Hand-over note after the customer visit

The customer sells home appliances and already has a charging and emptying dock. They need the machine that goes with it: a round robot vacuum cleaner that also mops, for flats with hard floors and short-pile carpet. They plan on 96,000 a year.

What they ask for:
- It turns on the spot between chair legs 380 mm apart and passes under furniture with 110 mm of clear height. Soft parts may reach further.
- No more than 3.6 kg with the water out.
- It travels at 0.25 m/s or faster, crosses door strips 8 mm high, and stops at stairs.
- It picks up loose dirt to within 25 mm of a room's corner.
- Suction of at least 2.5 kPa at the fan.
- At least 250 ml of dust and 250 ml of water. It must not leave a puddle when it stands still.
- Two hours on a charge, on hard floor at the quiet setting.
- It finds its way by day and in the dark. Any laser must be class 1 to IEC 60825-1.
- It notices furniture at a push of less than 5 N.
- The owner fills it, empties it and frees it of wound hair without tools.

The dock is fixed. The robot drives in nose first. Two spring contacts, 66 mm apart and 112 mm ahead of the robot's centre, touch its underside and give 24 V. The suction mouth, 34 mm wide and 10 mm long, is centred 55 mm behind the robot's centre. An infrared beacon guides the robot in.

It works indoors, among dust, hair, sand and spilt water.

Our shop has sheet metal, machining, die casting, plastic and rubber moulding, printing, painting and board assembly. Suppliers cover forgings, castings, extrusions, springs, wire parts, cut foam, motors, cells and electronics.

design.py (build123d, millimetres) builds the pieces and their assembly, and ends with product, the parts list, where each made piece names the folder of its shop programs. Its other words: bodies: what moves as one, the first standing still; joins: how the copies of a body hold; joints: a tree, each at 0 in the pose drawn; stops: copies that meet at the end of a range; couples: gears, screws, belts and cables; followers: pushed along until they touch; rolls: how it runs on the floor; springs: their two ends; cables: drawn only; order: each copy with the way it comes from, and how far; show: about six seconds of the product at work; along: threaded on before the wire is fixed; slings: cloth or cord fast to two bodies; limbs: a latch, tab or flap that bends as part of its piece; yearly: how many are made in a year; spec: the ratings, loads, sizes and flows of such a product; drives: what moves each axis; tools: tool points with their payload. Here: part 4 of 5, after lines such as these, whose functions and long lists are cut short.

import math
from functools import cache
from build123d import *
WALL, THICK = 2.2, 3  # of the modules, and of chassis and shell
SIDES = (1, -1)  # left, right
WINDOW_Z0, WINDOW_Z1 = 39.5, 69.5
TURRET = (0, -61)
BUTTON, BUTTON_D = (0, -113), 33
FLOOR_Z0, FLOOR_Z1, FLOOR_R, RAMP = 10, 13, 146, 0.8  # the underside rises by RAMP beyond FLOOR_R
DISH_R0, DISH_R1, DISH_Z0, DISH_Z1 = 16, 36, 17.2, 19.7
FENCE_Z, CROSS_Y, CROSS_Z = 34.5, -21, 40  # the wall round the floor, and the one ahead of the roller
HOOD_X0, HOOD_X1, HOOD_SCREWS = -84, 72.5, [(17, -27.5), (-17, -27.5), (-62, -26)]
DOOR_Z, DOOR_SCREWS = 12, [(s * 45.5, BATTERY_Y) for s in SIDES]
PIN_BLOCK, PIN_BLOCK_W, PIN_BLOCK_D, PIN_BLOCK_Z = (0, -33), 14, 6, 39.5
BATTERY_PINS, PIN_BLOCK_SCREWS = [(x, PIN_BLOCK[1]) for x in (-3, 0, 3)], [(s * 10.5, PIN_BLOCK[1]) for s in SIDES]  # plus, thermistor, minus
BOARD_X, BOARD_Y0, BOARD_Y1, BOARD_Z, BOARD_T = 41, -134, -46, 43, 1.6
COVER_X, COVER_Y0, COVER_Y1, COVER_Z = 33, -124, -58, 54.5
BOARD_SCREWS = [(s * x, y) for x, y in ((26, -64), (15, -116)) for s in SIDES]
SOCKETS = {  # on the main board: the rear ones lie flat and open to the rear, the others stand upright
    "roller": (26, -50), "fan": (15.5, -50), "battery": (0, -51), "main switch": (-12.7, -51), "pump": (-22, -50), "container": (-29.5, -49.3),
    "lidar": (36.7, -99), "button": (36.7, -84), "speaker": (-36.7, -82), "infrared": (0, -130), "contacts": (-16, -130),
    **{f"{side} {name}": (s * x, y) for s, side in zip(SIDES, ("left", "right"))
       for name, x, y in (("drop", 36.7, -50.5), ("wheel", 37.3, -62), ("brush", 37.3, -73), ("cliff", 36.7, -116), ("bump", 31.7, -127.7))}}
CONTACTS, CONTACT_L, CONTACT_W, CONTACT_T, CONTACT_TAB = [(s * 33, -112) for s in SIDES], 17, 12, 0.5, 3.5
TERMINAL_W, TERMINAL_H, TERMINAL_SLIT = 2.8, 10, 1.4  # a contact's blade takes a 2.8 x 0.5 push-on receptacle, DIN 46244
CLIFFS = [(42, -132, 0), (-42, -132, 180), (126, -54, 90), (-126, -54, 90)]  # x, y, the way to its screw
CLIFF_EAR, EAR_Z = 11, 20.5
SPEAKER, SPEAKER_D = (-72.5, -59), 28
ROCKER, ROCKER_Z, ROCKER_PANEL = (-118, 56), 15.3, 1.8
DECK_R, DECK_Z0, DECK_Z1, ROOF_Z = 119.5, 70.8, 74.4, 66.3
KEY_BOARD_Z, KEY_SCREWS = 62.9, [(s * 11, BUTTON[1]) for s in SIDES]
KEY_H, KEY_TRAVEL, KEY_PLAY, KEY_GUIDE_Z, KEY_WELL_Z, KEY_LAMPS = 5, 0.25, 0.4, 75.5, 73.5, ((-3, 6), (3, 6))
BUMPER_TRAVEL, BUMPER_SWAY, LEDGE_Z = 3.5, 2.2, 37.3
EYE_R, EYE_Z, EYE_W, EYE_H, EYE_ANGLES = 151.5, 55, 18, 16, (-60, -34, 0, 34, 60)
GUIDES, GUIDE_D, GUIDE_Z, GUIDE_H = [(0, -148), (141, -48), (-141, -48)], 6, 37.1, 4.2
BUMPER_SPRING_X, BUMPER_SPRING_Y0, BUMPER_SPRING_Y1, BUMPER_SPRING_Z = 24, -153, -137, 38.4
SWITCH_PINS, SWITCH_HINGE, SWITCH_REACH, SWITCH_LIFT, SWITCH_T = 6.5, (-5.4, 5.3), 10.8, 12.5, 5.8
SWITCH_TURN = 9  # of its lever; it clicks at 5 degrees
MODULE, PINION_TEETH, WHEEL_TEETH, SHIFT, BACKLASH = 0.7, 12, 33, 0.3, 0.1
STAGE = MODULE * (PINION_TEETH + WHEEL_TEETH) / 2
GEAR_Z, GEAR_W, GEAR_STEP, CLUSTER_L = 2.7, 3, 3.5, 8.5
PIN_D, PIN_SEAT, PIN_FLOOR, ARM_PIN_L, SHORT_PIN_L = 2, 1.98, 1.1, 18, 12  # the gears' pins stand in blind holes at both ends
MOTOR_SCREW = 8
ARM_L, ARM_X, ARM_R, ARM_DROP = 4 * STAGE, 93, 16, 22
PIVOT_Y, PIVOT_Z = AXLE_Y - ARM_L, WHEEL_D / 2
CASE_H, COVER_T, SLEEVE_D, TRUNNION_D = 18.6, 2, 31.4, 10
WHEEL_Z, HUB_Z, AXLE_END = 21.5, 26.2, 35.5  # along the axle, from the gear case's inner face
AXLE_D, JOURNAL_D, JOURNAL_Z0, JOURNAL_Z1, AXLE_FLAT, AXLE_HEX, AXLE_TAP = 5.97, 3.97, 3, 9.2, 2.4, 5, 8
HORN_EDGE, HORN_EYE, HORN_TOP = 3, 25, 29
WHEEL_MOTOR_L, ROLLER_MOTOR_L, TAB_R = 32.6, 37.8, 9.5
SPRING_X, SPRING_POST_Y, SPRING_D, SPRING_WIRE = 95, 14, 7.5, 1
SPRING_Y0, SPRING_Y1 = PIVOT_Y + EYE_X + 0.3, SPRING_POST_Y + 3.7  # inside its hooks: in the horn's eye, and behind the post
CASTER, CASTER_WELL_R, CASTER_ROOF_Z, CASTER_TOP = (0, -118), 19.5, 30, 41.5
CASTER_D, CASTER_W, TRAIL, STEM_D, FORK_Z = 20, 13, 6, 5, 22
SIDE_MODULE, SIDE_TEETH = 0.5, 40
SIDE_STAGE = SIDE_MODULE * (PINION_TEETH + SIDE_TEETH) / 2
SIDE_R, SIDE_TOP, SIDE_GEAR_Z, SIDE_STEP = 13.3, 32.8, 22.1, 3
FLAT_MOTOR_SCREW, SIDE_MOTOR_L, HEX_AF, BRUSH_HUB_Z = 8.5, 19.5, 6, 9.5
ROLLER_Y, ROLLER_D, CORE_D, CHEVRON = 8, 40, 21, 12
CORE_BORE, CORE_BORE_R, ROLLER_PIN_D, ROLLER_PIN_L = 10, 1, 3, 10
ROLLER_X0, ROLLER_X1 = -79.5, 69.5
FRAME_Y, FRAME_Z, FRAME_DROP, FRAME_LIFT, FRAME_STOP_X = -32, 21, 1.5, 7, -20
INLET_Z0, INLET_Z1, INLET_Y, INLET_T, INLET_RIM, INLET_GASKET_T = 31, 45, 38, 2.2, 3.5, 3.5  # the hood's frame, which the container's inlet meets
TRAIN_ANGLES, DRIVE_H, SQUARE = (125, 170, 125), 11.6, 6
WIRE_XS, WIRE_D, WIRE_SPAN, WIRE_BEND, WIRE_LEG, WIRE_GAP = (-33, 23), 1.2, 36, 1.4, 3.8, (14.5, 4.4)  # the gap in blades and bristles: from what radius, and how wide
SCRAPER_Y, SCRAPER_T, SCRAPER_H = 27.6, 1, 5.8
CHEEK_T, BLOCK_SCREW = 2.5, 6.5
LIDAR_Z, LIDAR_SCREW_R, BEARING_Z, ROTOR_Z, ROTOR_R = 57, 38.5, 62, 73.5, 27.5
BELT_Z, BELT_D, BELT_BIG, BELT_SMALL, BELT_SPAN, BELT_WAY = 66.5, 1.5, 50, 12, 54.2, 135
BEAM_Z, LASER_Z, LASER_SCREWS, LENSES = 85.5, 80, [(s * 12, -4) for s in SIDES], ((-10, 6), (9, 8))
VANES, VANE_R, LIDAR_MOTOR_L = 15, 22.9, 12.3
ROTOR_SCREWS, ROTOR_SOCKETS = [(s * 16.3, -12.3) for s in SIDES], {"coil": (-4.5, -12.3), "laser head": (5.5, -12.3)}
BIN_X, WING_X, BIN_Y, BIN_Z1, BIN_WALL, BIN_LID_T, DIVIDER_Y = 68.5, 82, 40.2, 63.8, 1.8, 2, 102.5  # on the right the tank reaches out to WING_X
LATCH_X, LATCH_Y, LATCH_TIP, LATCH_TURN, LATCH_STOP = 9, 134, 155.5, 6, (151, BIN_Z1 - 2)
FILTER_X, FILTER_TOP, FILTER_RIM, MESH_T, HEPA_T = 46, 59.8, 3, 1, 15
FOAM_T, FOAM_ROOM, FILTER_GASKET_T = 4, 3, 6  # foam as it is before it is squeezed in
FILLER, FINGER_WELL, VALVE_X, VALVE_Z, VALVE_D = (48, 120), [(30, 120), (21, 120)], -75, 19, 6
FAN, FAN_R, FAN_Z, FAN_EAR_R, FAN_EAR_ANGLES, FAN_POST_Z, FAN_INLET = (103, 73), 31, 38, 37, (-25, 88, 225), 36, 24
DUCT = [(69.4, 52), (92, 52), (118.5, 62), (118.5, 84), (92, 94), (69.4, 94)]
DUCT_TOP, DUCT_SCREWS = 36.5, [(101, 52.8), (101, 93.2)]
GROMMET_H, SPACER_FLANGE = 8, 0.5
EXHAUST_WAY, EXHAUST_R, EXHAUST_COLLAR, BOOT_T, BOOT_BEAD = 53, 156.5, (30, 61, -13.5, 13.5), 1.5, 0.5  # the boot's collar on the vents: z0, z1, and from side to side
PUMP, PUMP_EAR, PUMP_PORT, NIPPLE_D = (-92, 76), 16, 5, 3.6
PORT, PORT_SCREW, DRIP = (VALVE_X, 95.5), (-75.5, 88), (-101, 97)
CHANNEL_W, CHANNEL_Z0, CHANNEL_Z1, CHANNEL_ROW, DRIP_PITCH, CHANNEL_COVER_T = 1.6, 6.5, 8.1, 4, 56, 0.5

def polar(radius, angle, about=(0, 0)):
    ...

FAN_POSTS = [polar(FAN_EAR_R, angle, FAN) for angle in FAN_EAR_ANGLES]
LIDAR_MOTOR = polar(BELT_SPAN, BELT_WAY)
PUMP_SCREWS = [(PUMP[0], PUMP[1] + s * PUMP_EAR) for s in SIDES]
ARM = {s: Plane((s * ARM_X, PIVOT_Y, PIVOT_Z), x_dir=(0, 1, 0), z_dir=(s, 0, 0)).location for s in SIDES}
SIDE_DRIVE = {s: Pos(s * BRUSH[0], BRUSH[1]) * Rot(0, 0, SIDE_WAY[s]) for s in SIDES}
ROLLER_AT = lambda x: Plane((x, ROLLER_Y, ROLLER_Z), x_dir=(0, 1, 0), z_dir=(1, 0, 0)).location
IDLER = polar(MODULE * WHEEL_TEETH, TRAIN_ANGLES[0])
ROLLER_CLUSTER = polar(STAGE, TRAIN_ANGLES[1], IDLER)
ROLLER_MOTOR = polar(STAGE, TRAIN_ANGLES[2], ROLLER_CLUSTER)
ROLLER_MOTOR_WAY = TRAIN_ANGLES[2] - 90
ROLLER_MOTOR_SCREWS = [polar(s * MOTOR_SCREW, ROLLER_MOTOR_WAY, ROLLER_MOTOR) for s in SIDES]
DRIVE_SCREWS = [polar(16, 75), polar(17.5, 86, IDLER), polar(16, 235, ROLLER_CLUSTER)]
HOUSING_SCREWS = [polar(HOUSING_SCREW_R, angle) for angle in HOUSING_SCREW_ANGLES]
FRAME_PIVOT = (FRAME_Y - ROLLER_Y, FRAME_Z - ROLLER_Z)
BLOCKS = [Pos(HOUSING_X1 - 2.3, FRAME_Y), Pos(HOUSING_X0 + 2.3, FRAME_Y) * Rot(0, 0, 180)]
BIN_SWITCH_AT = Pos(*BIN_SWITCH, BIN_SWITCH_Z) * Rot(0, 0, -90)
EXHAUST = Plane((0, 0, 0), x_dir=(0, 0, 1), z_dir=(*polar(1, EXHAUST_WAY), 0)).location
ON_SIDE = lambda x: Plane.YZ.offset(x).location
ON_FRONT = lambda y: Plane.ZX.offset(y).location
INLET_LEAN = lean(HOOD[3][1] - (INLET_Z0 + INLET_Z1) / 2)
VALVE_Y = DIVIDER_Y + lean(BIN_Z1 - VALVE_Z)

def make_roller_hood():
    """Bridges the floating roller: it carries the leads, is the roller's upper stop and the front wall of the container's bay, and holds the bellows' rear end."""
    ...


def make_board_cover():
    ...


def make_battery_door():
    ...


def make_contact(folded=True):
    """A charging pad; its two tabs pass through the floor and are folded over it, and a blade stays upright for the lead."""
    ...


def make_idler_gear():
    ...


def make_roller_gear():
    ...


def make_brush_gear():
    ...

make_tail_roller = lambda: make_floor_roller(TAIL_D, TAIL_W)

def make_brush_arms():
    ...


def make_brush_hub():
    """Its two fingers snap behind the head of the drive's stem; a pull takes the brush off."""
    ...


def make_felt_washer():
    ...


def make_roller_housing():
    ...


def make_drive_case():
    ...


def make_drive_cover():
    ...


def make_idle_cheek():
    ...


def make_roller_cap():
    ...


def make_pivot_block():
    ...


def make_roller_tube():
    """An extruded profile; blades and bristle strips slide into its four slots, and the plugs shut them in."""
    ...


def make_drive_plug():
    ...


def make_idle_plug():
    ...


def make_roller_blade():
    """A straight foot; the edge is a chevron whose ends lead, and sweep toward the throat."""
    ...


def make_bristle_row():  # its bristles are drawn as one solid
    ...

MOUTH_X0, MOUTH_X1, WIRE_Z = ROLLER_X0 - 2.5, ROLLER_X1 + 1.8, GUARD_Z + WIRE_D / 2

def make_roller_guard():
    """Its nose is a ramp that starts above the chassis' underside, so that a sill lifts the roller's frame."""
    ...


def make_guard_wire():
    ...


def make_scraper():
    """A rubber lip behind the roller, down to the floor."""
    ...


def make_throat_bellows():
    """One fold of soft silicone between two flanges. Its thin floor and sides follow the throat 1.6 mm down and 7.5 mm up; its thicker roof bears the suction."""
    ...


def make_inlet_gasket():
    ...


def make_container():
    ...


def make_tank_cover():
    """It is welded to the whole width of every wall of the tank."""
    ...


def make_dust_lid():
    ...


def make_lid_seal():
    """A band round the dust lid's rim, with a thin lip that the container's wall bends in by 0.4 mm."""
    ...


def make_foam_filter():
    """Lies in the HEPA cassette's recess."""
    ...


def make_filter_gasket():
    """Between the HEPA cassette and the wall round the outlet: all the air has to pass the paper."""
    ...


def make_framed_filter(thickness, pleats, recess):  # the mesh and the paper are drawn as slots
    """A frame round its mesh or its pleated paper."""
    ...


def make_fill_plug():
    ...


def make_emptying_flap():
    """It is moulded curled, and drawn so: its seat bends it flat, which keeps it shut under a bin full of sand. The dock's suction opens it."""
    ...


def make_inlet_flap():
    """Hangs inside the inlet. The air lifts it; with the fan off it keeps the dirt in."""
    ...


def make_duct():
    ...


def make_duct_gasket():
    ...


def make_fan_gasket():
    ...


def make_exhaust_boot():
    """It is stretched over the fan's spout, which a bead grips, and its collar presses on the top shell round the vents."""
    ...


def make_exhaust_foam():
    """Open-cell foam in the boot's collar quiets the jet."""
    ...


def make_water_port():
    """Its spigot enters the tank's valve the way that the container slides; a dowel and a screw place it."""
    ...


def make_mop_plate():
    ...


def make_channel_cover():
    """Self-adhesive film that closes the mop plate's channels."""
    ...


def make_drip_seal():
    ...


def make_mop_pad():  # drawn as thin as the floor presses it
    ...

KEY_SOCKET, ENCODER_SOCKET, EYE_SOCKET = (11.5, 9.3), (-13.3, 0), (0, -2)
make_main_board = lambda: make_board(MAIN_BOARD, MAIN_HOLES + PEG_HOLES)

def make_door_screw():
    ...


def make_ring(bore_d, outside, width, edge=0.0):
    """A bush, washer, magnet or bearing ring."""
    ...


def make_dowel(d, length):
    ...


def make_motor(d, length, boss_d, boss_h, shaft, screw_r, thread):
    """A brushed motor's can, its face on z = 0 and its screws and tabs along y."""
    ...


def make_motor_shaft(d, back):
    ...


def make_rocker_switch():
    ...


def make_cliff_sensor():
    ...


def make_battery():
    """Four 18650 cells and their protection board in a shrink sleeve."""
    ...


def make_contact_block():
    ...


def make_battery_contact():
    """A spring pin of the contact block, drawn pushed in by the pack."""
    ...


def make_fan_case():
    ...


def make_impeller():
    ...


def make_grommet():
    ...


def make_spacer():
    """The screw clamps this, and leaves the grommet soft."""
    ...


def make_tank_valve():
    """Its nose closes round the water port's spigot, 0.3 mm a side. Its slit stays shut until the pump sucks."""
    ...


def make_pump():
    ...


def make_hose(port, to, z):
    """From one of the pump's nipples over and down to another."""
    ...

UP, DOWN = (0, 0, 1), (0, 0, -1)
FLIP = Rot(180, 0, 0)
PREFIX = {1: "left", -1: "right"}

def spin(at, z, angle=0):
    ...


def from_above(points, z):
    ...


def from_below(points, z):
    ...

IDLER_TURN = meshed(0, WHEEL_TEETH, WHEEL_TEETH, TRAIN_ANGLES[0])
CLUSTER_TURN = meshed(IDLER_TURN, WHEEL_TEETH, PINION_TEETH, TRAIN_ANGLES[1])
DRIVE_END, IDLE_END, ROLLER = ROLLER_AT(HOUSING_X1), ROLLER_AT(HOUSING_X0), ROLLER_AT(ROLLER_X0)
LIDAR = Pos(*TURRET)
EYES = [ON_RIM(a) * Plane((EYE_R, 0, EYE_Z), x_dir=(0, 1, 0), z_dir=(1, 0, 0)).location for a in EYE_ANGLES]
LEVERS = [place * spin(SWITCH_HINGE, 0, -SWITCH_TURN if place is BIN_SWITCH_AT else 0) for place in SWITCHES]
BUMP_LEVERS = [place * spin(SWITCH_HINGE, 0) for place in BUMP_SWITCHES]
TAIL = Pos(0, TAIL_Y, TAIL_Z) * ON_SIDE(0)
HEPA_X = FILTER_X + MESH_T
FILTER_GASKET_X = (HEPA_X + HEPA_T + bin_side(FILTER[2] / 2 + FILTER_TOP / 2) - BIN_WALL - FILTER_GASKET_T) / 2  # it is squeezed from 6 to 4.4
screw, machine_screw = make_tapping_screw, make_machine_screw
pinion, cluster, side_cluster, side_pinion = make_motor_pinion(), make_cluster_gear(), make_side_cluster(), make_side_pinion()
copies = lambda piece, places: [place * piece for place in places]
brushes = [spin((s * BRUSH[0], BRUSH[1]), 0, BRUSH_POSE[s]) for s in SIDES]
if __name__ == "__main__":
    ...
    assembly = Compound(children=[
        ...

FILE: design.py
        *copies(make_brush_gear(), brushes),  # Brush gear
        *copies(make_felt_washer(), [brush * Pos(0, 0, DISH_Z0 - 1.5) for brush in brushes]),  # Felt washer
        *copies(make_brush_hub(), brushes),  # Brush hub
        *copies(make_brush_arms(), brushes),  # Brush arms
        Location() * make_roller_housing(),  # Roller housing-1
        DRIVE_END * make_drive_case(),  # Roller gear case-1
        DRIVE_END * make_drive_cover(),  # Roller gear cover-1
        IDLE_END * make_idle_cheek(),  # Roller cheek-1
        *copies(screw(2.2, 9.5), [DRIVE_END * p for p in from_above(HOUSING_SCREWS, WALL)] + [IDLE_END * p for p in from_below(HOUSING_SCREWS, -CHEEK_T)]),  # Housing screw
        *copies(screw(2.2, 9.5), [DRIVE_END * p for p in from_above(DRIVE_SCREWS, DRIVE_H + COVER_T)]),  # Roller cover screw
        DRIVE_END * spin(ROLLER_MOTOR, 0, ROLLER_MOTOR_WAY - 90) * make_motor(27.7, ROLLER_MOTOR_L, 10, 2, 2.3, MOTOR_SCREW, 2.5),  # Roller motor-1
        DRIVE_END * Pos(*ROLLER_MOTOR) * make_motor_shaft(2.3, ROLLER_MOTOR_L + 1),  # Roller motor shaft-1
        *copies(machine_screw(2.5, 5), [DRIVE_END * p for p in from_above(ROLLER_MOTOR_SCREWS, WALL)]),  # Roller motor screw
        DRIVE_END * spin(ROLLER_CLUSTER, GEAR_Z, CLUSTER_TURN) * cluster,  # Cluster gear-7
        DRIVE_END * spin(IDLER, GEAR_Z + GEAR_STEP, IDLER_TURN) * make_idler_gear(),  # Idler gear-1
        DRIVE_END * Pos(0, 0, GEAR_Z + GEAR_STEP) * make_roller_gear(),  # Roller gear-1
        *copies(make_dowel(PIN_D, SHORT_PIN_L), [DRIVE_END * p for p in from_above((IDLER, ROLLER_CLUSTER), PIN_FLOOR)]),  # Roller gear pin
        ROLLER * make_roller_tube(),  # Roller tube-1
        *copies(make_roller_blade(), [ROLLER * Rot(0, 0, 180 * k) for k in range(2)]),  # Roller blade
        *copies(make_bristle_row(), [ROLLER * Rot(0, 0, 90 * s) for s in SIDES]),  # Bristle row
        ROLLER_AT(ROLLER_X1) * make_drive_plug(),  # Drive plug-1
        ROLLER * make_idle_plug(),  # Idle plug-1
        IDLE_END * Pos(0, 0, -CHEEK_T) * make_dowel(ROLLER_PIN_D, ROLLER_PIN_L),  # Roller pin-1
        IDLE_END * Pos(0, 0, -CHEEK_T) * make_ring(3, 5.2, 4),  # Roller bearing inner-1
        IDLE_END * Pos(0, 0, -CHEEK_T) * make_ring(5.3, 10, 4, 0.3),  # Roller bearing outer-1
        IDLE_END * make_roller_cap(),  # Roller cap-1
        Location() * make_roller_guard(),  # Roller guard-1
        *copies(make_guard_wire(), [Pos(x, ROLLER_Y, WIRE_Z) for x in WIRE_XS]),  # Guard wire
        ON_FRONT(SCRAPER_Y) * make_scraper(),  # Scraper-1
        Location() * make_throat_bellows(),  # Throat bellows-1
        ON_FRONT(INLET_Y - INLET_LEAN) * make_inlet_gasket(),  # Inlet gasket-1
        *copies(make_pivot_block(), BLOCKS),  # Pivot block
        Location() * make_container(),  # Container-1
        Location() * make_tank_cover(),  # Tank cover-1
        Location() * make_dust_lid(),  # Dust lid-1
        Location() * make_lid_seal(),  # Lid seal-1
        Pos(*FILLER, BIN_Z1) * make_fill_plug(),  # Fill plug-1
        Pos(VALVE_X, 0, VALVE_Z) * ON_FRONT(VALVE_Y) * make_tank_valve(),  # Tank valve-1
        Location() * make_emptying_flap(),  # Emptying flap-1
        Location() * make_inlet_flap(),  # Inlet flap-1
        TAIL * make_tail_roller(),  # Tail roller-1
        TAIL * Pos(0, 0, -12) * make_dowel(3, 24),  # Tail pin-1
        ON_SIDE(FILTER_X) * make_framed_filter(MESH_T, 28, 0.3),  # Mesh filter-1
        ON_SIDE(HEPA_X + (FOAM_ROOM - FOAM_T) / 2) * make_foam_filter(),  # Foam filter-1
        ON_SIDE(HEPA_X) * make_framed_filter(HEPA_T, 26, FOAM_ROOM),  # HEPA filter-1
        ON_SIDE(FILTER_GASKET_X) * make_filter_gasket(),  # Filter gasket-1
        Location() * make_duct(),  # Duct-1
        ON_SIDE(DUCT[0][0] - 2) * make_duct_gasket(),  # Duct gasket-1
        Pos(*FAN, DUCT_TOP) * make_fan_gasket(),  # Fan gasket-1
        Pos(*FAN, FAN_Z) * make_fan_case(),  # Fan-1
        Pos(*FAN, FAN_Z) * make_impeller(),  # Impeller-1
        *copies(make_grommet(), from_above(FAN_POSTS, FAN_POST_Z)),  # Fan grommet
        *copies(make_spacer(), from_above(FAN_POSTS, FAN_POST_Z)),  # Fan spacer
        *copies(screw(2.9, 16), from_above(FAN_POSTS, FAN_POST_Z + GROMMET_H + SPACER_FLANGE)),  # Fan screw
        EXHAUST * make_exhaust_boot(),  # Exhaust boot-1
        EXHAUST * Pos(0, 0, EXHAUST_R - 1.2) * make_exhaust_foam(),  # Exhaust foam-1
        Pos(*PUMP) * make_pump(),  # Pump-1
        *copies(screw(2.2, 6.5), from_above(PUMP_SCREWS, EAR_Z + 1.8)),  # Pump screw
        Location() * make_water_port(),  # Water port-1
        Location() * make_hose(1, PORT, 27),  # Suction hose-1
        Location() * make_hose(-1, DRIP, 17),  # Drip hose-1
        Location() * make_mop_plate(),  # Mop plate-1
        Pos(0, 0, CHANNEL_Z1) * make_channel_cover(),  # Channel cover-1
        Pos(*DRIP, CHANNEL_Z1 + CHANNEL_COVER_T) * make_drip_seal(),  # Drip seal-1
        Location() * make_mop_pad(),  # Mop pad-1
        Location() * make_battery(),  # Battery-1
        Location() * make_contact_block(),  # Contact block-1
        *copies(make_battery_contact(), from_above(BATTERY_PINS, 0)),  # Battery contact
        *copies(screw(2.2, 6.5), from_above(PIN_BLOCK_SCREWS, PIN_BLOCK_Z + 1.8)),  # Contact block screw
        Location() * make_battery_door(),  # Battery door-1
        *copies(make_door_screw(), from_below(DOOR_SCREWS, FLOOR_Z0)),  # Door screw
        *copies(make_contact(), from_above(CONTACTS, FLOOR_Z0)),  # Charging contact
        Pos(*ROCKER, ROCKER_Z) * FLIP * make_rocker_switch(),  # Main switch-1
        *copies(make_cliff_sensor(), [spin((x, y), FLOOR_Z1, way) for x, y, way in CLIFFS]),  # Cliff sensor
        *copies(screw(2.2, 6.5), from_above([polar(CLIFF_EAR, way, (x, y)) for x, y, way in CLIFFS], EAR_Z + 1.8)),  # Cliff screw
        Pos(0, 0, BOARD_Z) * make_main_board(),  # Main board-1
        Location() * make_board_cover(),  # Board cover-1
        *copies(screw(2.9, 9.5), from_above(BOARD_SCREWS, BOARD_Z + BOARD_T + 1.8)),  # Board screw
        Location() * make_roller_hood(),  # Roller hood-1
        *copies(screw(2.2, 6.5), from_above(HOOD_SCREWS, CROSS_Z + 2)),  # Hood screw
    ])


# The product

def named(piece, *numbers):
    return [f"{piece}-{n}" for n in numbers]


def several(piece, count, batch=0):
    """The names of that many copies; batch 1 gives the next so many."""
    return named(piece, *range(batch * count + 1, (batch + 1) * count + 1))


def ones(number, *pieces):
    return [f"{piece}-{number}" for piece in pieces]


def spot(place, x=0.0, y=0.0, z=0.0):
    return [round(v, 3) for v in (place * Pos(x, y, z)).position]


def heading(place, x=0.0, y=0.0, z=1.0):
    return [round(b - a, 3) for a, b in zip(spot(place), spot(place, x, y, z))]


def made(name, material, finish, **more):
    return {name: {"folder": name.lower().replace(" ", "_"), "material": material, "finish": finish, **more}}


def bought(name, what, material=None, finish=None, grams=None, **more):
    return {name: {key: value for key, value in {"bought": what, "material": material, "finish": finish, "grams": grams, **more}.items() if value is not None}}


def motor(name, what, grams, screw_r, thread, pitch):
    holes = [{"male": False, "d": thread, "pitch": pitch, "from": [0, s * screw_r, 0], "to": [0, s * screw_r, -4]} for s in SIDES]
    return bought(name, what, "steel", "zinc steel", grams, threads=holes) | bought(name + " shaft", what, "steel", "steel")


def hinge(name, on, place, *offset, **more):
    return {"name": name, "type": "hinge", "on": on, "moves": name, "at": spot(place, *offset), "axis": heading(place), **more}


def put(copies, way=None, travel=40, **more):
    return {"put": [copies] if isinstance(copies, str) else copies, **({"from": list(way), "travel": travel} if way else {}), **more}


def gear_pair(follows, drive, ratio, follower, driver):
    return {"follows": follows, "drive": drive, "ratio": ratio, "between": [follower, driver]}


BLACK, GLOSS, WHITE, GREY = "#242426 plastic", "#1b1b1d gloss plastic", "white plastic", "dark grey plastic"
pieces = {}
for entry in [
    *[made(name, "ABS", BLACK) for name in (
        "Chassis", "Battery door", "Bumper frame", "Roller housing", "Roller hood", "Roller cheek", "Roller tube", "Duct", "Water port")],
    *[made(name, "PA6-GF30", BLACK) for name in ("Left arm case", "Right arm case", "Arm cover", "Side gear case", "Side gear cover", "Roller gear case", "Roller gear cover",
                                                   "Left wheel housing", "Right wheel housing")],
    made("Board cover", "PC", "clear"), *[made(name, "PC", BLACK) for name in ("Turret", "Lidar base", "Lidar rotor", "Rotor cap")],
    *[made(name, "ABS", GREY) for name in ("Wheel hub", "Roller guard", "Mop plate")],
    made("Top shell", "ABS", GLOSS), made("Bumper cover", "ABS", GLOSS), made("Lid", "ABS", "#a3a19d paint"),
    made("Bumper window", "PC", "#303032 gloss plastic"), made("Button", "PC", "#3c3c3a gloss plastic"), made("Turret disc", "aluminium 1050-H14", "aluminium"),
    *[made(name, "PC", "#5d6166 plastic") for name in ("Container", "Tank cover", "Dust lid")],
    *[made(name, "acetal (POM)", WHITE) for name in (
        "Motor pinion", "Cluster gear", "Side pinion", "Side cluster gear", "Guide bush", "Lidar pulley", "Pivot block", "Drive plug", "Idle plug", "Roller cap")],
    *[made(name, "PA6", WHITE) for name in ("Axle gear", "Idler gear", "Brush gear")], made("Roller gear", "acetal (POM)", WHITE),
    made("Brush hub", "acetal (POM)", BLACK), made("Brush arms", "TPU", "black rubber"), made("Caster fork", "PA6-GF30", BLACK), *[made(name, "PA6", GREY) for name in ("Caster roller", "Tail roller")],
    made("Tyre", "rubber NR", "black rubber"), made("Roller blade", "TPE", "#d9502a rubber"), *[made(name, "rubber EPDM", "black rubber") for name in ("Lid seal", "Scraper", "Exhaust boot")],
    made("Throat bellows", "silicone", "black rubber"),  # 20 Shore A
    *[made(name, "silicone", "grey rubber") for name in ("Fill plug", "Emptying flap", "Inlet flap")], made("Channel cover", "PET", "clear"),
    *[made(name, "foam", "black foam") for name in ("Duct gasket", "Fan gasket", "Inlet gasket", "Filter gasket", "Drip seal", "Exhaust foam", "Foam filter")], made("Felt washer", "felt", "grey felt"),
    made("Axle", "stainless steel 303", "stainless steel", threads=[{"male": False, "d": 3, "pitch": 0.5, "from": [0, 0, AXLE_END], "to": [0, 0, AXLE_END - AXLE_TAP]}]),
    made("Caster stem", "cold-heading steel C10C", "zinc steel"), made("Guard wire", "stainless steel 304", "stainless steel"),
    made("Wheel spring", "spring steel", "steel"), made("Bumper spring", "spring steel", "steel"), made("Charging contact", "brass C260", "nickel", set=True),
    *[made(name, "FR4", "green") for name in ("Main board", "Encoder board", "Button board", "Infrared board", "Rotor board")],
    *[bought(name, "TAPPING 2.9x9.5") for name in ("Shell screw", "Bumper screw", "Module screw", "Board screw")],
    bought("Guide screw", "TAPPING 2.9x13"), bought("Fan screw", "TAPPING 2.9x16"), bought("Side drive screw", "TAPPING 2.9x22"),
    *[bought(name, "TAPPING 2.2x6.5") for name in ("Button board screw", "Turret screw", "Lidar screw", "Laser screw", "Pump screw", "Cliff screw", "Hood screw", "Rotor board screw", "Contact block screw")],
    *[bought(name, "TAPPING 2.2x9.5") for name in ("Arm screw", "Side cover screw", "Roller cover screw", "Housing screw")],
    # The machine screws are ordered with a patch of thread locker, which their names leave out
    bought("Lidar motor screw", "ISO7045 M2x4"), *[bought(name, "ISO7045 M2.5x5") for name in ("Wheel motor screw", "Roller motor screw", "Side motor screw")],
    bought("Hub screw", "ISO7045 M3x8"),
    bought("Door screw", "countersunk thread-forming screw 2.9 x 9.5", "steel", "zinc steel", 0.5, threads=[{"male": True, "d": 2.9, "pitch": -1.3, "from": [0, 0, -1.5], "to": [0, 0, -9.5]}]),
    bought("Arm pin", "ISO2338 2x18"), bought("Side pin", "ISO2338 2x12"), bought("Roller gear pin", "ISO2338 2x12"), bought("Roller pin", "ISO2338 3x10"),
    bought("Tail pin", "stainless steel pin 3 x 24, grooved at one end", "stainless steel 303", "stainless steel", 1.3),
    bought("Caster pin", "steel pin 3 x 20, grooved at one end", "steel", "zinc steel", 1.1),  # its grooves and the knurls of the motors' shafts are not drawn
    *[bought(f"Lidar bearing {ring}", "BEARING 6804") | bought(f"Roller bearing {ring}", "BEARING 623") for ring in ("inner", "outer")],
    bought("Inner bush", "sintered bronze bush 4 x 8 x 4", "sintered bronze", "bronze", 1), bought("Outer bush", "sintered bronze bush 6 x 10 x 6", "sintered bronze", "bronze", 2),
    motor("Wheel motor", "brushed DC motor 365 with knurled shaft and rear shaft, 12 V, 6500 rpm, 4 W", 66, MOTOR_SCREW, 2.5, 0.45),
    motor("Roller motor", "brushed DC motor 385 with knurled shaft, 12 V, 9500 rpm, 6 W", 75, MOTOR_SCREW, 2.5, 0.45),
    motor("Side motor", "flat brushed DC motor 500 with knurled shaft, 12 V, 6000 rpm, 1.2 W", 45, FLAT_MOTOR_SCREW, 2.5, 0.45),
    motor("Lidar motor", "flat brushed DC motor 300 with knurled shaft, 5 V, 2400 rpm, 0.2 W", 22, FLAT_MOTOR_SCREW, 2, 0.4),
    *[bought(name, "brushless DC motor with suction fan, 14.4 V 28 W, 22000 rpm, 3 kPa, with driver, two ball bearings and speed output", "PBT-GF30", finish, grams)
      for name, finish, grams in (("Fan", WHITE, 150), ("Impeller", GREY, 25))],
    bought("Fan grommet", "rubber grommet 4 x 6 x 9", "rubber", "black rubber", 0.4), bought("Fan spacer", "flanged steel spacer sleeve 3 x 4 x 8", "steel", "zinc steel", 0.5),
    bought("Tank valve", "silicone cross-slit valve, grommet type, for a 6 mm hole and a 3.4 mm spigot", "silicone", "grey rubber", 0.2),
    bought("Pump", "miniature diaphragm water pump 5 V 0.6 W", "PP", WHITE, 35),
    *[bought(name, "silicone hose 3 x 5", "silicone", "white rubber", grams, flexible=True) for name, grams in (("Suction hose", 1.2), ("Drip hose", 1.3))],
    bought("Battery", "lithium-ion battery pack 4S1P 18650, 14.4 V 2600 mAh, with protection board, thermistor and contact pads", "steel", "blue plastic", 200),
    *[bought(name, "connector with 3 spring pins at 3 mm pitch, gold plated, 5 A, with lead and Micro-Fit plug", *rest)
      for name, *rest in (("Contact block", "PA6", BLACK, 1.4), ("Battery contact", "brass", "gold", 0.2))],
    bought("Laser head", "triangulating laser range head 5 V 0.5 W, class 1, with laser diode and line sensor", "PC", BLACK, 22),
    bought("Stator coil", "inductive power coil 5 V on a ferrite core, with optical data receiver", "copper", "copper", 6),
    bought("Rotor coil", "inductive pick-up coil 5 V on a ferrite disc, with optical data sender", "copper", "copper", 2),
    bought("Optical switch", "slotted optical switch 3.3 V", "PC", BLACK, 0.3), bought("Encoder magnet", "rubber-bonded ferrite encoder magnet 16 x 3, 8 poles", "rubber", GREY, 2.1),
    bought("Lidar belt", "round silicone drive belt 1.5 mm, 50 Shore A, endless, 200 long", "silicone", "black rubber", 0.4, flexible=True),  # stretched 6 %, it pulls 0.3 N a strand
    bought("Cliff sensor", "reflective infrared cliff sensor 3.3 V", "PC", GLOSS, 2.5), bought("Speaker", "voice loudspeaker 28 mm, 8 ohm, 1 W", "zinc steel", "zinc steel", 5.5),
    bought("Microswitch", "lever microswitch 12.8 x 5.8, 30 V 0.1 A, pin terminals", "pbt", BLACK, 0.5),
    bought("Switch lever", "lever microswitch 12.8 x 5.8, 30 V 0.1 A, pin terminals", "stainless steel 301", "stainless steel", 0.1),
    *[bought(name, "microswitch 12.8 x 5.8 with 18 mm lever, 30 V 0.1 A, pin terminals", *rest) for name, *rest in (("Bump switch", "pbt", BLACK, 0.5), ("Bump lever", "stainless steel 301", "stainless steel", 0.15))],
    bought("Tactile switch", "surface-mount tactile key 6 x 6, 5 high, 12 V 50 mA, 1.6 N", "pa6", BLACK, 0.25), bought("Tactile plunger", "surface-mount tactile key 6 x 6, 5 high, 12 V 50 mA, 1.6 N", "pom", GREY, 0.03),
    bought("Main switch", "snap-in rocker switch 21 x 15, 6 A", "PA6", BLACK, 4),
    bought("Bristle row", "nylon strip brush on a T-shaped back 4.9 wide, 13 high", "PA6", BLACK, 4),
    bought("Mesh filter", "framed polyester filter mesh 59 x 45", "PP", WHITE, 2), bought("HEPA filter", "pleated HEPA filter cassette 59 x 45 x 15, 0.025 m2", "ABS", WHITE, 14),
    bought("Mop pad", "microfibre mop pad with self-adhesive hook-and-loop tape", "fabric", "#6f9cc4 fabric", 25),
]:
    pieces |= entry

ROLLER_RATIO = -WHEEL_TEETH / PINION_TEETH
CONTAINER = ones(1, "Container", "Tank cover", "Dust lid", "Lid seal", "Fill plug", "Tank valve", "Emptying flap", "Inlet flap", "Tail pin", "Mesh filter", "Foam filter", "HEPA filter", "Filter gasket")
bodies = {
    "chassis": ["Chassis-1"],
    "bumper": [*ones(1, "Bumper frame", "Bumper window", "Bumper cover"), *several("Bumper screw", 6), *several("Infrared board", 5)],
    "button": ones(1, "Button", "Tactile plunger"),
    "container": CONTAINER,
    "tail roller": ["Tail roller-1"],
    "caster": ones(1, "Caster fork", "Caster pin"),
    "caster roller": ["Caster roller-1"],
    "fan": ["Impeller-1"],
    "lidar": [*ones(1, "Lidar rotor", "Lidar bearing outer", "Rotor cap", "Laser head", "Rotor coil", "Rotor board"), *several("Laser screw", 2), *several("Rotor board screw", 2)],
    "lidar motor": ones(1, "Lidar motor shaft", "Lidar pulley"),
    "roller frame": [*ones(1, "Roller housing", "Roller gear case", "Roller gear cover", "Roller cheek", "Roller motor", "Roller bearing outer", "Roller cap", "Roller guard", "Scraper"),
                     *several("Housing screw", 4), *several("Roller cover screw", 3), *several("Roller motor screw", 2), *several("Roller gear pin", 2), *several("Guard wire", 2)],
    "roller": [*ones(1, "Roller gear", "Roller tube", "Drive plug", "Idle plug", "Roller pin", "Roller bearing inner"), *several("Roller blade", 2), *several("Bristle row", 2)],
    "roller idler": ["Idler gear-1"],
    "roller cluster": ["Cluster gear-7"],
    "roller motor": ["Roller motor shaft-1", "Motor pinion-3"],
    "container switch": ["Switch lever-3"],
}
# The gears, their pins and the caster run in silicone grease.
joints = [
    {"name": "bumper", "type": "slide", "on": "chassis", "moves": "bumper", "at": [*GUIDES[0], WINDOW_Z0], "axis": [0, 1, 0], "range": [0, BUMPER_TRAVEL]},
    {"name": "button", "type": "slide", "on": "chassis", "moves": "button", "at": [*BUTTON, DECK_Z1], "axis": DOWN, "range": [-KEY_PLAY, KEY_TRAVEL], "holds_by": ["Tactile plunger-1", "Tactile switch-1"]},
    {"name": "container", "type": "slide", "on": "chassis", "moves": "container", "at": [0, DIVIDER_Y, FLOOR_Z1], "axis": [0, 1, 0], "range": [0, 130], "comes_out": True, "after": {"latch": LATCH_TURN}},
    hinge("tail roller", "container", TAIL),
    hinge("caster", "chassis", Pos(*CASTER, CASTER_ROOF_Z - 4)),
    hinge("caster roller", "caster", Pos(0, CASTER[1] + TRAIL, CASTER_D / 2) * ON_SIDE(0)),
    hinge("fan", "chassis", Pos(*FAN, FAN_Z + 18) * FLIP),
    hinge("lidar", "chassis", LIDAR, 0, 0, BEARING_Z + 3.5),
    hinge("lidar motor", "chassis", LIDAR, *LIDAR_MOTOR, LIDAR_Z),
    hinge("roller frame", "chassis", ROLLER_AT(0), *FRAME_PIVOT, range=[-FRAME_DROP, FRAME_LIFT], holds_by="load", lifted=True),  # the floor carries the roller; it drops below 0 when the robot is lifted
    hinge("roller", "roller frame", ROLLER_AT(0)),
    hinge("roller idler", "roller frame", DRIVE_END, *IDLER, 8),
    hinge("roller cluster", "roller frame", DRIVE_END, *ROLLER_CLUSTER, 7),
    hinge("roller motor", "roller frame", DRIVE_END, *ROLLER_MOTOR),
    hinge("container switch", "chassis", LEVERS[2] * Pos(0, 0, SWITCH_T / 2) * FLIP, range=[-SWITCH_TURN, 1.5]),
]
couples = [
    {"follows": "lidar motor", "drive": "lidar", "between": ["Lidar pulley-1", "Lidar rotor-1"], "belt": "Lidar belt-1"},
    gear_pair("roller idler", "roller", -1, "Idler gear-1", "Roller gear-1"),
    gear_pair("roller cluster", "roller idler", ROLLER_RATIO, "Cluster gear-7", "Idler gear-1"),
    gear_pair("roller motor", "roller cluster", ROLLER_RATIO, "Motor pinion-3", "Cluster gear-7"),
]
stops = [
    {"joint": "bumper", "at": 0, "between": ["Bumper frame-1", "Guide bush-1"]}, {"joint": "bumper", "at": BUMPER_TRAVEL, "between": ["Bumper frame-1", "Guide bush-1"]},
    {"joint": "button", "at": -KEY_PLAY, "between": ["Button-1", "Lid-1"]}, {"joint": "button", "at": KEY_TRAVEL, "between": ["Tactile plunger-1", "Tactile switch-1"]},
    {"joint": "roller frame", "at": -FRAME_DROP, "between": ["Roller cheek-1", "Chassis-1"]}, {"joint": "roller frame", "at": FRAME_LIFT, "between": ["Roller housing-1", "Roller hood-1"]},
]
followers = [{"joint": "container switch", "between": ["Switch lever-3", "Container-1"], "toward": -1}]
drives = [
    {"joint": "roller", "by": ["Roller motor-1", "Roller motor shaft-1"], "rated": 0.04, "peak": 0.18, "speed": 6600},
    {"joint": "fan", "by": ["Fan-1", "Impeller-1"], "rated": 0.009, "peak": 0.015, "speed": 132000},
    {"joint": "lidar", "by": ["Lidar motor-1", "Lidar motor shaft-1"], "rated": 0.002, "peak": 0.008, "speed": 1800},
]
joins = [
    ["Lid-1", "Top shell-1", "snap"], ["Turret disc-1", "Turret-1", "glue"], ["Speaker-1", "Chassis-1", "glue"], ["Tactile switch-1", "Button board-1", "solder"],
    ["Bumper window-1", "Bumper frame-1", "glue"], ["Main switch-1", "Chassis-1", "snap"], ["Mop plate-1", "Chassis-1", "snap"],
    ["Mop pad-1", "Mop plate-1", "glue"],  # only the hook tape is glued on; the pad peels off it
    ["Lidar bearing inner-1", "Lidar base-1", "glue"], ["Lidar bearing outer-1", "Lidar rotor-1", "glue"], ["Rotor cap-1", "Lidar rotor-1", "glue"], ["Lidar pulley-1", "Lidar motor shaft-1", "press"],
    ["Stator coil-1", "Lidar base-1", "glue"], ["Rotor coil-1", "Lidar rotor-1", "glue"], ["Optical switch-1", "Lidar base-1", "glue"],
    ["Caster stem-1", "Chassis-1", "snap"], ["Caster pin-1", "Caster fork-1", "press"], ["Tail pin-1", "Container-1", "press"],
    ["Motor pinion-3", "Roller motor shaft-1", "press"], *[[pin, "Roller gear case-1", "press"] for pin in several("Roller gear pin", 2)],
    *[[part, "Roller tube-1", "press"] for part in ones(1, "Drive plug", "Idle plug")],
    ["Roller pin-1", "Idle plug-1", "press"], ["Roller bearing inner-1", "Roller pin-1", "press"], ["Roller bearing outer-1", "Roller cap-1", "press"],
    ["Roller guard-1", "Roller housing-1", "snap"], *[[wire, "Roller guard-1", "glue"] for wire in several("Guard wire", 2)], ["Scraper-1", "Roller guard-1", "glue"],
    *[["Throat bellows-1", part, "press"] for part in ones(1, "Roller housing", "Roller hood")], ["Inlet gasket-1", "Roller hood-1", "glue"],
    ["Channel cover-1", "Mop plate-1", "glue"], ["Drip seal-1", "Channel cover-1", "glue"], ["Filter gasket-1", "HEPA filter-1", "glue"], ["Inlet flap-1", "Container-1", "press"],
    ["Tank cover-1", "Container-1", "weld"],  # ultrasonically; its energy director is not drawn
    ["Lid seal-1", "Dust lid-1", "glue"], ["Lid seal-1", "Container-1", "press"], ["Fill plug-1", "Tank cover-1", "press"], ["Tank valve-1", "Container-1", "press"], ["Emptying flap-1", "Container-1", "snap"],
    ["Suction hose-1", "Pump-1", "press"], ["Suction hose-1", "Water port-1", "press"], ["Drip hose-1", "Pump-1", "press"], ["Drip hose-1", "Chassis-1", "press"],
    ["Duct gasket-1", "Duct-1", "glue"], ["Fan gasket-1", "Duct-1", "glue"], ["Exhaust boot-1", "Fan-1", "press"], ["Exhaust foam-1", "Exhaust boot-1", "glue"],
    *[[grommet, "Fan-1", "press"] for grommet in several("Fan grommet", 3)],
    *[[part, "Chassis-1", "glue"] for part in ["Microswitch-3", *several("Bump switch", 2)]],
    *[[contact, "Chassis-1", "stake"] for contact in several("Charging contact", 2)],  # their tabs are folded over
]
springs, groups = [], []

for k, s in enumerate(SIDES):
    n, side, out, inward = k + 1, PREFIX[s], (s, 0, 0), (-s, 0, 0)
    case, housing = f"{side.capitalize()} arm case-1", f"{side.capitalize()} wheel housing-1"
    arm, wheel, brush = f"{side} arm", f"{side} wheel", f"{side} brush"
    gears, side_gears = [f"Motor pinion-{n}", *several("Cluster gear", 3, k), f"Axle gear-{n}"], [f"Brush gear-{n}", *several("Side cluster gear", 2, k), f"Side pinion-{n}"]
    shafts, side_shafts = [f"{side} motor", *[f"{side} gear {i}" for i in (1, 2, 3)], wheel], [brush, f"{brush} gear 1", f"{brush} gear 2", f"{brush} motor"]
    bodies |= {
        arm: [case, *ones(n, "Arm cover", "Wheel motor", "Encoder board", "Inner bush", "Outer bush"), *several("Arm screw", 4, k), *several("Wheel motor screw", 2, k), *several("Arm pin", 3, k)],
        wheel: ones(n, "Axle", "Axle gear", "Wheel hub", "Tyre", "Hub screw"),
        shafts[0]: ones(n, "Wheel motor shaft", "Motor pinion", "Encoder magnet"),
        **{shaft: [gear] for shaft, gear in zip(shafts[1:4] + side_shafts[1:3], gears[1:4] + side_gears[1:3])},
        brush: ones(n, "Brush gear", "Brush hub", "Brush arms"),
        side_shafts[3]: ones(n, "Side motor shaft", "Side pinion"),
        f"{side} drop switch": [f"Switch lever-{n}"],
        f"{side} bump switch": [f"Bump lever-{n}"],
    }
    joints += [
        hinge(arm, "chassis", ARM[s], 0, 0, CASE_H / 2, axis=[-1, 0, 0], range=[0, ARM_DROP], lifted=True),
        *[hinge(shaft, arm, ARM[s], i * STAGE, 0, z, axis=[1, 0, 0]) for i, (shaft, z) in enumerate(zip(shafts, (0, 7, 10.5, 14, CASE_H + 3)))],
        *[hinge(shaft, "chassis", SIDE_DRIVE[s], i * SIDE_STAGE, 0, z, axis=[0, 0, -s]) for i, (shaft, z) in enumerate(zip(side_shafts, (DISH_Z1, 25, 28, SIDE_TOP + COVER_T)))],
        *[hinge(f"{side} {kind} switch", "chassis", levers[k] * Pos(0, 0, SWITCH_T / 2) * FLIP, range=[0, SWITCH_TURN + 1.5]) for kind, levers in (("drop", LEVERS), ("bump", BUMP_LEVERS))],
    ]
    couples += [gear_pair(shafts[i], shafts[i + 1], ROLLER_RATIO, gears[i], gears[i + 1]) for i in (3, 2, 1, 0)]
    couples += [gear_pair(side_shafts[i + 1], side_shafts[i], -SIDE_TEETH / PINION_TEETH, side_gears[i + 1], side_gears[i]) for i in range(3)]
    stops += [{"joint": arm, "at": at, "between": [case, housing]} for at in (0, ARM_DROP)]
    followers += [{"joint": f"{side} drop switch", "between": [f"Switch lever-{n}", case], "toward": -1}, {"joint": f"{side} bump switch", "between": [f"Bump lever-{n}", "Bumper frame-1"], "toward": -1}]
    drives += [{"joint": wheel, "by": ones(n, "Wheel motor", "Wheel motor shaft"), "rated": 0.22, "peak": 0.6, "speed": 530},
               {"joint": brush, "by": ones(n, "Side motor", "Side motor shaft"), "rated": 0.04, "peak": 0.15, "speed": 900}]
    springs += [{"copy": f"Wheel spring-{n}", "from": [arm, [s * SPRING_X, SPRING_Y0, PIVOT_Z + HORN_EYE]], "to": ["chassis", [s * SPRING_X, SPRING_Y1, PIVOT_Z + HORN_EYE]]},
                {"copy": f"Bumper spring-{n}", "from": ["bumper", [s * BUMPER_SPRING_X, BUMPER_SPRING_Y0, BUMPER_SPRING_Z]], "to": ["chassis", [s * BUMPER_SPRING_X, BUMPER_SPRING_Y1, BUMPER_SPRING_Z]]}]
    joins += [*[[pin, case, "press"] for pin in several("Arm pin", 3, k)], [f"Inner bush-{n}", case, "press"], [*ones(n, "Outer bush", "Arm cover"), "press"], [*ones(n, "Axle gear", "Axle"), "press"],
              [*ones(n, "Motor pinion", "Wheel motor shaft"), "press"], [*ones(n, "Encoder magnet", "Wheel motor shaft"), "press"], [*ones(n, "Encoder board", "Wheel motor"), "solder"],
              *[[*ones(n, part, "Wheel hub"), "press"] for part in ("Tyre", "Axle")], [f"Microswitch-{n}", housing, "glue"], *[[pin, f"Side gear case-{n}", "press"] for pin in several("Side pin", 2, k)],
              [*ones(n, "Side pinion", "Side motor shaft"), "press"], [*ones(n, "Brush arms", "Brush hub"), "press"], [*ones(n, "Brush hub", "Brush gear"), "snap"], [f"Felt washer-{n}", "Chassis-1", "glue"]]
    groups += [
        {"group": f"{side} axle", "steps": [put(f"Axle-{n}"), put(f"Axle gear-{n}", inward, 20)]},
        {"group": f"{side} cover", "steps": [put(f"Arm cover-{n}"), put(f"Outer bush-{n}", inward, 20)]},
        {"group": wheel, "steps": [put(f"Wheel hub-{n}"), put(f"Tyre-{n}", out, 25)]},
        {"group": arm, "steps": [
            put(case), put(f"Inner bush-{n}", out, 25), put(several("Arm pin", 3, k), out, 25), put(ones(n, "Wheel motor", "Wheel motor shaft"), inward, 20), put(several("Wheel motor screw", 2, k), out, 25),
            *[put(gear, out, 25) for gear in gears[:4]], put(f"@{side} axle", out, 25), put(f"@{side} cover", out, 30), put(several("Arm screw", 4, k), out, 20),
            put(f"@{wheel}", out, 25), put(f"Hub screw-{n}", out, 15), put(f"Encoder board-{n}", inward, 15), put(f"Encoder magnet-{n}", inward, 15)]},
        {"group": f"{side} housing", "steps": [put(housing), put(ones(n, "Microswitch", "Switch lever"), UP, 20)]},
        {"group": f"{brush} motor", "steps": [put(f"Side gear cover-{n}"), put(ones(n, "Side motor", "Side motor shaft"), UP, 15), put(several("Side motor screw", 2, k), DOWN, 15), put(f"Side pinion-{n}", DOWN, 15)]},
        {"group": f"{brush} drive", "steps": [
            put(f"Side gear case-{n}"), put(several("Side pin", 2, k), UP, 20), *[put(gear, UP, 30) for gear in side_gears[:3]], put(f"@{brush} motor", UP, 20), put(several("Side cover screw", 2, k), UP, 30)]},
        {"group": brush, "steps": [put(f"Brush hub-{n}"), put(f"Brush arms-{n}", UP, 20)]},
    ]

LEFT, RIGHT, REAR, FRONT = (1, 0, 0), (-1, 0, 0), (0, 1, 0), (0, -1, 0)
order = [
    *groups,
    {"group": "caster", "steps": [put("Caster fork-1"), put("Caster stem-1", DOWN), put("Caster roller-1", DOWN, 25), put("Caster pin-1", LEFT, 35)]},
    {"group": "roller", "steps": [
        put("Roller tube-1"), put("Drive plug-1", LEFT, 20), put(several("Roller blade", 2), RIGHT, 155), put(several("Bristle row", 2), RIGHT, 155), put("Idle plug-1", RIGHT, 20), put("Roller pin-1", RIGHT, 15),
        put(ones(1, "Roller bearing inner", "Roller bearing outer"), RIGHT, 15), put("Roller cap-1", RIGHT, 15)]},
    {"group": "guard", "steps": [put("Roller guard-1"), put(several("Guard wire", 2), DOWN, 15), put("Scraper-1", DOWN, 15)]},
    {"group": "roller module", "steps": [
        put("Roller housing-1"), put("Throat bellows-1", REAR, 25), put("Roller gear case-1", LEFT, 15), put(named("Housing screw", 1, 2), LEFT, 20), put(several("Roller gear pin", 2), LEFT, 20),
        put(ones(1, "Roller motor", "Roller motor shaft"), RIGHT, 20), put(several("Roller motor screw", 2), LEFT, 20),
        *[put(gear, LEFT, 20) for gear in ("Motor pinion-3", "Cluster gear-7", "Idler gear-1", "Roller gear-1", "Roller gear cover-1")], put(several("Roller cover screw", 3), LEFT, 20),
        put("@roller", RIGHT, 180), put("Roller cheek-1", RIGHT, 20), put(named("Housing screw", 3, 4), RIGHT, 15), put("@guard", DOWN, 20),
        put("Pivot block-1", path=[[-8, 0, 0], [0, -30, 0]]), put("Pivot block-2", path=[[8, 0, 0], [0, -30, 0]])]},
    {"group": "rotor", "steps": [
        put("Lidar rotor-1"), put("Rotor coil-1", DOWN, 20), put(ones(1, "Lidar bearing inner", "Lidar bearing outer"), DOWN, 20), put("Laser head-1", UP, 20), put(several("Laser screw", 2), UP, 20),
        put("Rotor board-1", UP, 20), put(several("Rotor board screw", 2), UP, 20), put("Rotor cap-1", UP, 25)]},
    {"group": "lidar", "steps": [
        put("Lidar base-1"), put("Stator coil-1", UP, 20), put("Optical switch-1", DOWN, 20), put(ones(1, "Lidar motor", "Lidar motor shaft"), DOWN, 15), put(several("Lidar motor screw", 2), UP, 20),
        put("Lidar pulley-1", UP, 20), put("@rotor", UP, 20), put("Lidar belt-1", in_place="wound")]},  # the belt is stretched on
    {"group": "button board", "steps": [put("Button board-1"), put(ones(1, "Tactile switch", "Tactile plunger"), UP, 10)]},
    {"group": "top", "steps": [
        put("Top shell-1"), put("@lidar", DOWN, 75), put(several("Lidar screw", 4), DOWN), put("Turret-1", UP, 25), put(several("Turret screw", 4), UP, 30), put("Turret disc-1", UP, 10),
        put("@button board", DOWN, 50), put(several("Button board screw", 2), DOWN, 50)]},
    {"group": "duct", "steps": [put("Duct-1"), put("Duct gasket-1", RIGHT, 10), put("Fan gasket-1", UP, 10)]},
    {"group": "boot", "steps": [put("Exhaust boot-1"), put("Exhaust foam-1", heading(EXHAUST), 15)]},
    {"group": "fan", "steps": [put(ones(1, "Fan", "Impeller")), put(several("Fan grommet", 3), UP, 25), put(several("Fan spacer", 3), UP, 25), put("@boot", REAR, 30)]},
    {"group": "dust lid", "steps": [put("Dust lid-1"), put("Lid seal-1", DOWN, 10)]},
    {"group": "hood", "steps": [put("Roller hood-1"), put("Inlet gasket-1", REAR, 10)]},
    {"group": "filter", "steps": [put("HEPA filter-1"), put("Filter gasket-1", LEFT, 10), put("Foam filter-1", RIGHT, 10)]},
    {"group": "mop", "steps": [put("Mop plate-1"), put("Channel cover-1", UP, 20), put("Drip seal-1", UP, 20), put("Mop pad-1", DOWN, 10)]},
    {"group": "container", "steps": [
        put("Container-1"), put("Tail roller-1", DOWN, 25), put("Tail pin-1", LEFT, 100), put("Tank valve-1", FRONT, 75), put("Emptying flap-1", DOWN, 20), put("Inlet flap-1", path=[[0, 8, 0], [0, 0, 45]]),
        put("Tank cover-1", UP, 20), put("Fill plug-1", UP, 10), put("@filter", UP, 60), put("Mesh filter-1", UP, 60), put("@dust lid", UP, 10)]},
    put("Chassis-1"), put(several("Charging contact", 2), DOWN, 15), put(["Contact block-1", *several("Battery contact", 3)], UP), put(several("Contact block screw", 2), UP), put("Main switch-1", DOWN, 30),
    put("Speaker-1", UP, 60), put(several("Cliff sensor", 4), UP, 60), put(several("Cliff screw", 4), UP, 60), put(ones(3, "Microswitch", "Switch lever"), UP, 55),
    *[step for side in PREFIX.values() for step in (put(f"@{side} arm", UP, 75), put(f"@{side} housing", UP, 60), put(f"@{side} brush drive", UP, 65))],
    put("@roller module", UP, 70), put(named("Module screw", 7, 8), DOWN, 20), put("@hood", UP, 45), put(several("Hood screw", 3), UP, 45),
    put(several("Module screw", 6), DOWN, 20), put(several("Wheel spring", 2), UP, 20), put(several("Side drive screw", 4), UP, 60), *[put(ones(n, "Bump switch", "Bump lever"), UP) for n in (1, 2)],
    put("@duct", UP, 60), put("Water port-1", UP, 60), put(named("Module screw", 9, 10, 11), DOWN, 20), put("@fan", UP), put(several("Fan screw", 3), UP, 45), put("Pump-1", UP, 60), put(several("Pump screw", 2), UP, 60),
    put("Drip hose-1", UP, 55), put("Suction hose-1", UP, 45), put("Main board-1", UP, 30), put("Board cover-1", UP, 30), put(several("Board screw", 4), UP, 35),
    put("Bumper frame-1", UP, 55), put(several("Bumper spring", 2), UP), put(several("Guide bush", 3), UP), put(several("Guide screw", 3), UP, 45), put(several("Infrared board", 5), UP, 30),
    put("Bumper window-1", FRONT, 30), put("Bumper cover-1", UP, 20), put(several("Bumper screw", 6), DOWN, 80),
    put("@top", UP, 60), put(several("Shell screw", 8), DOWN, 75), put("Button-1", UP, 30), put("Lid-1", UP, 30),
    put("Battery-1", DOWN), put("Battery door-1", DOWN, 20), put(several("Door screw", 2), DOWN, 25), put(several("Felt washer", 2), DOWN, 20),
    put("@left brush", DOWN, 20), put("@right brush", DOWN, 20), put("@caster", DOWN), put("@mop", DOWN, 20), put("@container", REAR, 130),
]

# Leads, none shown. Each has a keyed plug of its own on the main board, with a way for every wire: Micro-Fit 3.0 (5 A) for pack and main switch, JST PH (2 A) for motors,
# JST GH for signals. They are ordered crimped, or fitted to their part; the plugs are not drawn
# Where polarity matters, a lead's colours are listed in the order of its plugs' ways, at both ends.
# Those of the lidar and the button are plugged through the deck's window, after the top shell is on and before the lid is.
# Pack rail     14.4 V, 4 A at most: battery, spring contacts, 5 A fuse, main switch; it feeds the fan and, chopped to 12 V, the roller, wheel and brush motors
# 5 V rail      1 A from a TPS5430: lidar, pump, Hall encoders, voice amplifier
# 3.3 V rail    0.4 A from an AMS1117: processor, radio, gyroscope, infrared, cliff and optical sensors, dock receivers
# Dock          24 V, 0.55 A through the two contacts and a diode to the LT3652HV charger, which reads the pack's thermistor and ends by its timer
# Wheel motors  a DRV8870 bridge each, 0.35 A at rated load and limited to 1 A; motor and encoder on that side's "wheel" socket, drop switch on "drop"
# Roller motor  AO3400A with a 1 W shunt, 0.7 A at rated load; stalled (2.5 A), it trips a resettable fuse of 1.1 A; "roller" socket
# Brush motors  an AO3400A each, 0.1 A at rated load and 0.5 A stalled; "brush" sockets
# Fan           its own driver, 1.9 A at full speed, with a PWM input and a speed output; "fan" socket
# Lidar         motor by an AO3400A, 0.04 A; another chops the stator coil at 150 kHz, 0.2 A, and the rotor board rectifies and regulates it for the range head,
#               which is off whenever the chopping stops; optical switch to a timer input; "lidar" socket
# Pump          AO3400A, 0.12 A in short bursts; "pump" socket
# Sensors       the emitters of the cliff sensors and infrared boards are pulsed, their receivers stay powered, and a dark reading is taken off each lit one;
#               "cliff" and "infrared" sockets; bump and container switches to digital inputs, "bump" and "container" sockets
# Stopping      the button and the drop switches stop every drive through the processor; the main switch cuts the pack off. There are no brakes.
# Run time      on a hard floor the motors run well under their rated load: wheels 3.2 W, roller 3 W, brushes 1.4 W, fan at half speed 4 W, lidar 1.2 W, logic and pump 0.8 W.
#               These 13.6 W empty 85 % of the pack's 37.4 Wh in 2.3 h; on carpet with the fan at full speed it lasts 40 minutes.

def lead(d, colours, *corners, across=(1, 0, 0), start="chassis", end="chassis", moving=1):
    """Wires side by side, laid in straight runs with rounded corners; their last points move with the body at their end."""
    points, colours = [Vector(corner) for corner in corners], colours.split()
    ways = [(b - a).normalized() for a, b in zip(points, points[1:])]
    middle, across = (len(colours) - 1) / 2, Vector(across)
    through = [(points[0], ways[0], across)]
    for corner, before, after in zip(points[1:], ways, ways[1:]):
        angle = before.get_angle(after)
        back, bent = (3.3 + middle) * d * math.tan(math.radians(angle) / 2), across.rotate(Axis((0, 0, 0), before.cross(after)), angle)
        through += [(corner - before * back, before, across), (corner + after * back, after, across := bent)]
    through.append((points[-1], ways[-1], across))
    holders = [start] * (len(through) - moving) + [end] * moving
    rounded = lambda vector: [round(v, 3) for v in vector]
    return [{"d": d, "finish": f"{colour} rubber", "through": [[body, rounded(at + side * (k - middle) * d), rounded(way)] for body, (at, way, side) in zip(holders, through)]} for k, colour in enumerate(colours)]


def upright(socket, top, dx=0.0, dy=0.0):
    """Out of an upright socket, up to that height."""
    x, y = SOCKETS[socket]
    return [(x + dx, y + dy, BOARD_Z + BOARD_T + (5.5 if socket.endswith(("wheel", "brush", "contacts")) else 3.6)), (x + dx, y + dy, top)]


def rearward(socket, y, dx=0.0):
    """Out of a socket that lies flat, back to y."""
    return [(SOCKETS[socket][0] + dx, at, BOARD_Z + BOARD_T + 2.5) for at in (SOCKETS[socket][1] + 1, y)]


def down_to(at, top):
    return [(at[0], at[1], top), tuple(at)]


def over_hood(side, z, off=0.0):
    """Between the hood's guides and round the front wall of the container's bay."""
    return [(side * (36 + off), -1 - off, z), (side * (80 + off), 35 - off, z)]


POLES, POWER, SENSOR, ALONG = ((1, "red"), (-1, "black")), "red black", "red white black", (0, 1, 0)
ROLLER_TABS = [spot(DRIVE_END * spin(ROLLER_MOTOR, -ROLLER_MOTOR_L - 3, ROLLER_MOTOR_WAY - 90), 0, -s * TAB_R) for s in SIDES]
LOOP_Z = (COVER_Z + LIDAR_Z) / 2
KEY_MOUTH = (KEY_SOCKET[0] + 2.6, BUTTON[1] + KEY_SOCKET[1], KEY_BOARD_Z + 3.6)
TERMINALS = [(x + (CONTACT_L - CONTACT_T) / 2, y + (CONTACT_W - TERMINAL_W) / 2, FLOOR_Z0 + TERMINAL_H) for x, y in CONTACTS]
COIL_PLUG, HEAD_PLUG = [spot(LIDAR, *at, LASER_Z + 3.6) for at in ROTOR_SOCKETS.values()]
leads = [
    *[lead(1.5, colour, *rearward("battery", y, x), (x, y, PIN_BLOCK_Z + 2.5)) for colour, (x, y) in zip(("red", "white", "black"), BATTERY_PINS)],
    lead(1.1, "red black blue yellow", *rearward("fan", -28), (17, -13, 58.4), *over_hood(1, 58.4), (*polar(30, 235, FAN), 58.4), (*polar(19, 235, FAN), 58.4), across=RIGHT),
    *[lead(1.7, "red", *rearward("main switch", -26, 1.5 * s), (-11 + 2 * s, -11 + s, z), *over_hood(-1, z, -1), (-93, 51, z), *down_to((ROCKER[0] + 3.5 * s, ROCKER[1], ROCKER_Z + 17), z)) for s, z in zip(SIDES, (58.2, 60.2))],
    lead(1, POWER, *rearward("pump", -38), (-19, -26, 47.1), (-19, -13, 58), *over_hood(-1, 58, 1.2), (-85, 44, 54), (-88, 56, 50), (-88, 56, 26), (*polar(12, -79, PUMP), 26), across=RIGHT),
    lead(0.9, "yellow black", *rearward("container", -41), (-22.5, -29, 48), (-19, -13, 60), *over_hood(-1, 60, 1.2), (-79, 45, 65), *down_to(spot(BIN_SWITCH_AT, 0, -3, 3.5), 58)),
    lead(0.9, POWER, *upright("speaker", 54), (-45, -77, 54), (-45, -45, 52), (-47, -45, 19.3), (-68, -42, 19.3), (SPEAKER[0], SPEAKER[1] + 6.7, FLOOR_Z1 + 4.3), across=ALONG),
    lead(0.8, "red white green black", *upright("button", 58.5), *[(SOCKETS["button"][0], KEY_MOUTH[1], z) for z in (58.5, KEY_MOUTH[2])], KEY_MOUTH, across=ALONG),
    lead(0.8, "red blue white black", *upright("lidar", LOOP_Z, dy=3), (4.5, SOCKETS["lidar"][1] + 3, LOOP_Z), *down_to((4.5, TURRET[1], BEARING_Z + 1), LOOP_Z), across=ALONG),
    lead(0.7, "brown orange white black", (0, TURRET[1] - 1.5, ROTOR_Z - 2), (0, TURRET[1] - 1.5, BEAM_Z + 3), *down_to(COIL_PLUG, BEAM_Z + 3), start="lidar", end="lidar"),
    lead(0.7, SENSOR, (HEAD_PLUG[0], TURRET[1] + 2, BEAM_Z + 3), *down_to(HEAD_PLUG, BEAM_Z + 3), start="lidar", end="lidar"),
    lead(0.7, SENSOR, *upright("lidar", LOOP_Z, dy=-1), (-11, SOCKETS["lidar"][1] - 1, LOOP_Z), (-11, TURRET[1] + VANE_R, LOOP_Z + 0.6), (-3, TURRET[1] + VANE_R, LOOP_Z + 0.6), across=ALONG),
    *[lead(0.9, colour, *upright("lidar", LOOP_Z, dy=-4.4 - s / 2), (-17 - s / 2, -104 - s / 2, LOOP_Z), (-17 - s / 2, -50, LOOP_Z), (-24 - s, -39 - s, 52.5), (-29 - s, -35 - s, 42.6),
           spot(LIDAR * spin(LIDAR_MOTOR, 42.6, BELT_WAY), 0, s * TAB_R)) for s, colour in POLES],
    lead(1.1, "red", *rearward("roller", -22.5, 1), (19.5, -22.5, 48), (19.5, *ROLLER_TABS[0][1:]), ROLLER_TABS[0], end="roller frame", moving=3),
    lead(1.1, "black", *rearward("roller", -30, -1), (25, *ROLLER_TABS[1][1:]), ROLLER_TABS[1], end="roller frame", moving=3),
    *[lead(1.2, colour, *upright("contacts", 55.5, s), (-14.5 + s, -138.5, 55.5), (-14.5 + s, -138.5, 37.5), (s * 14, -127, 37.5), *down_to(blade, 37.5)) for (s, colour), blade in zip(POLES, TERMINALS)],
    lead(0.7, SENSOR, *upright("infrared", EYE_Z + EYE_SOCKET[1]), spot(EYES[2], *EYE_SOCKET, -3.6), end="bumper"),
]
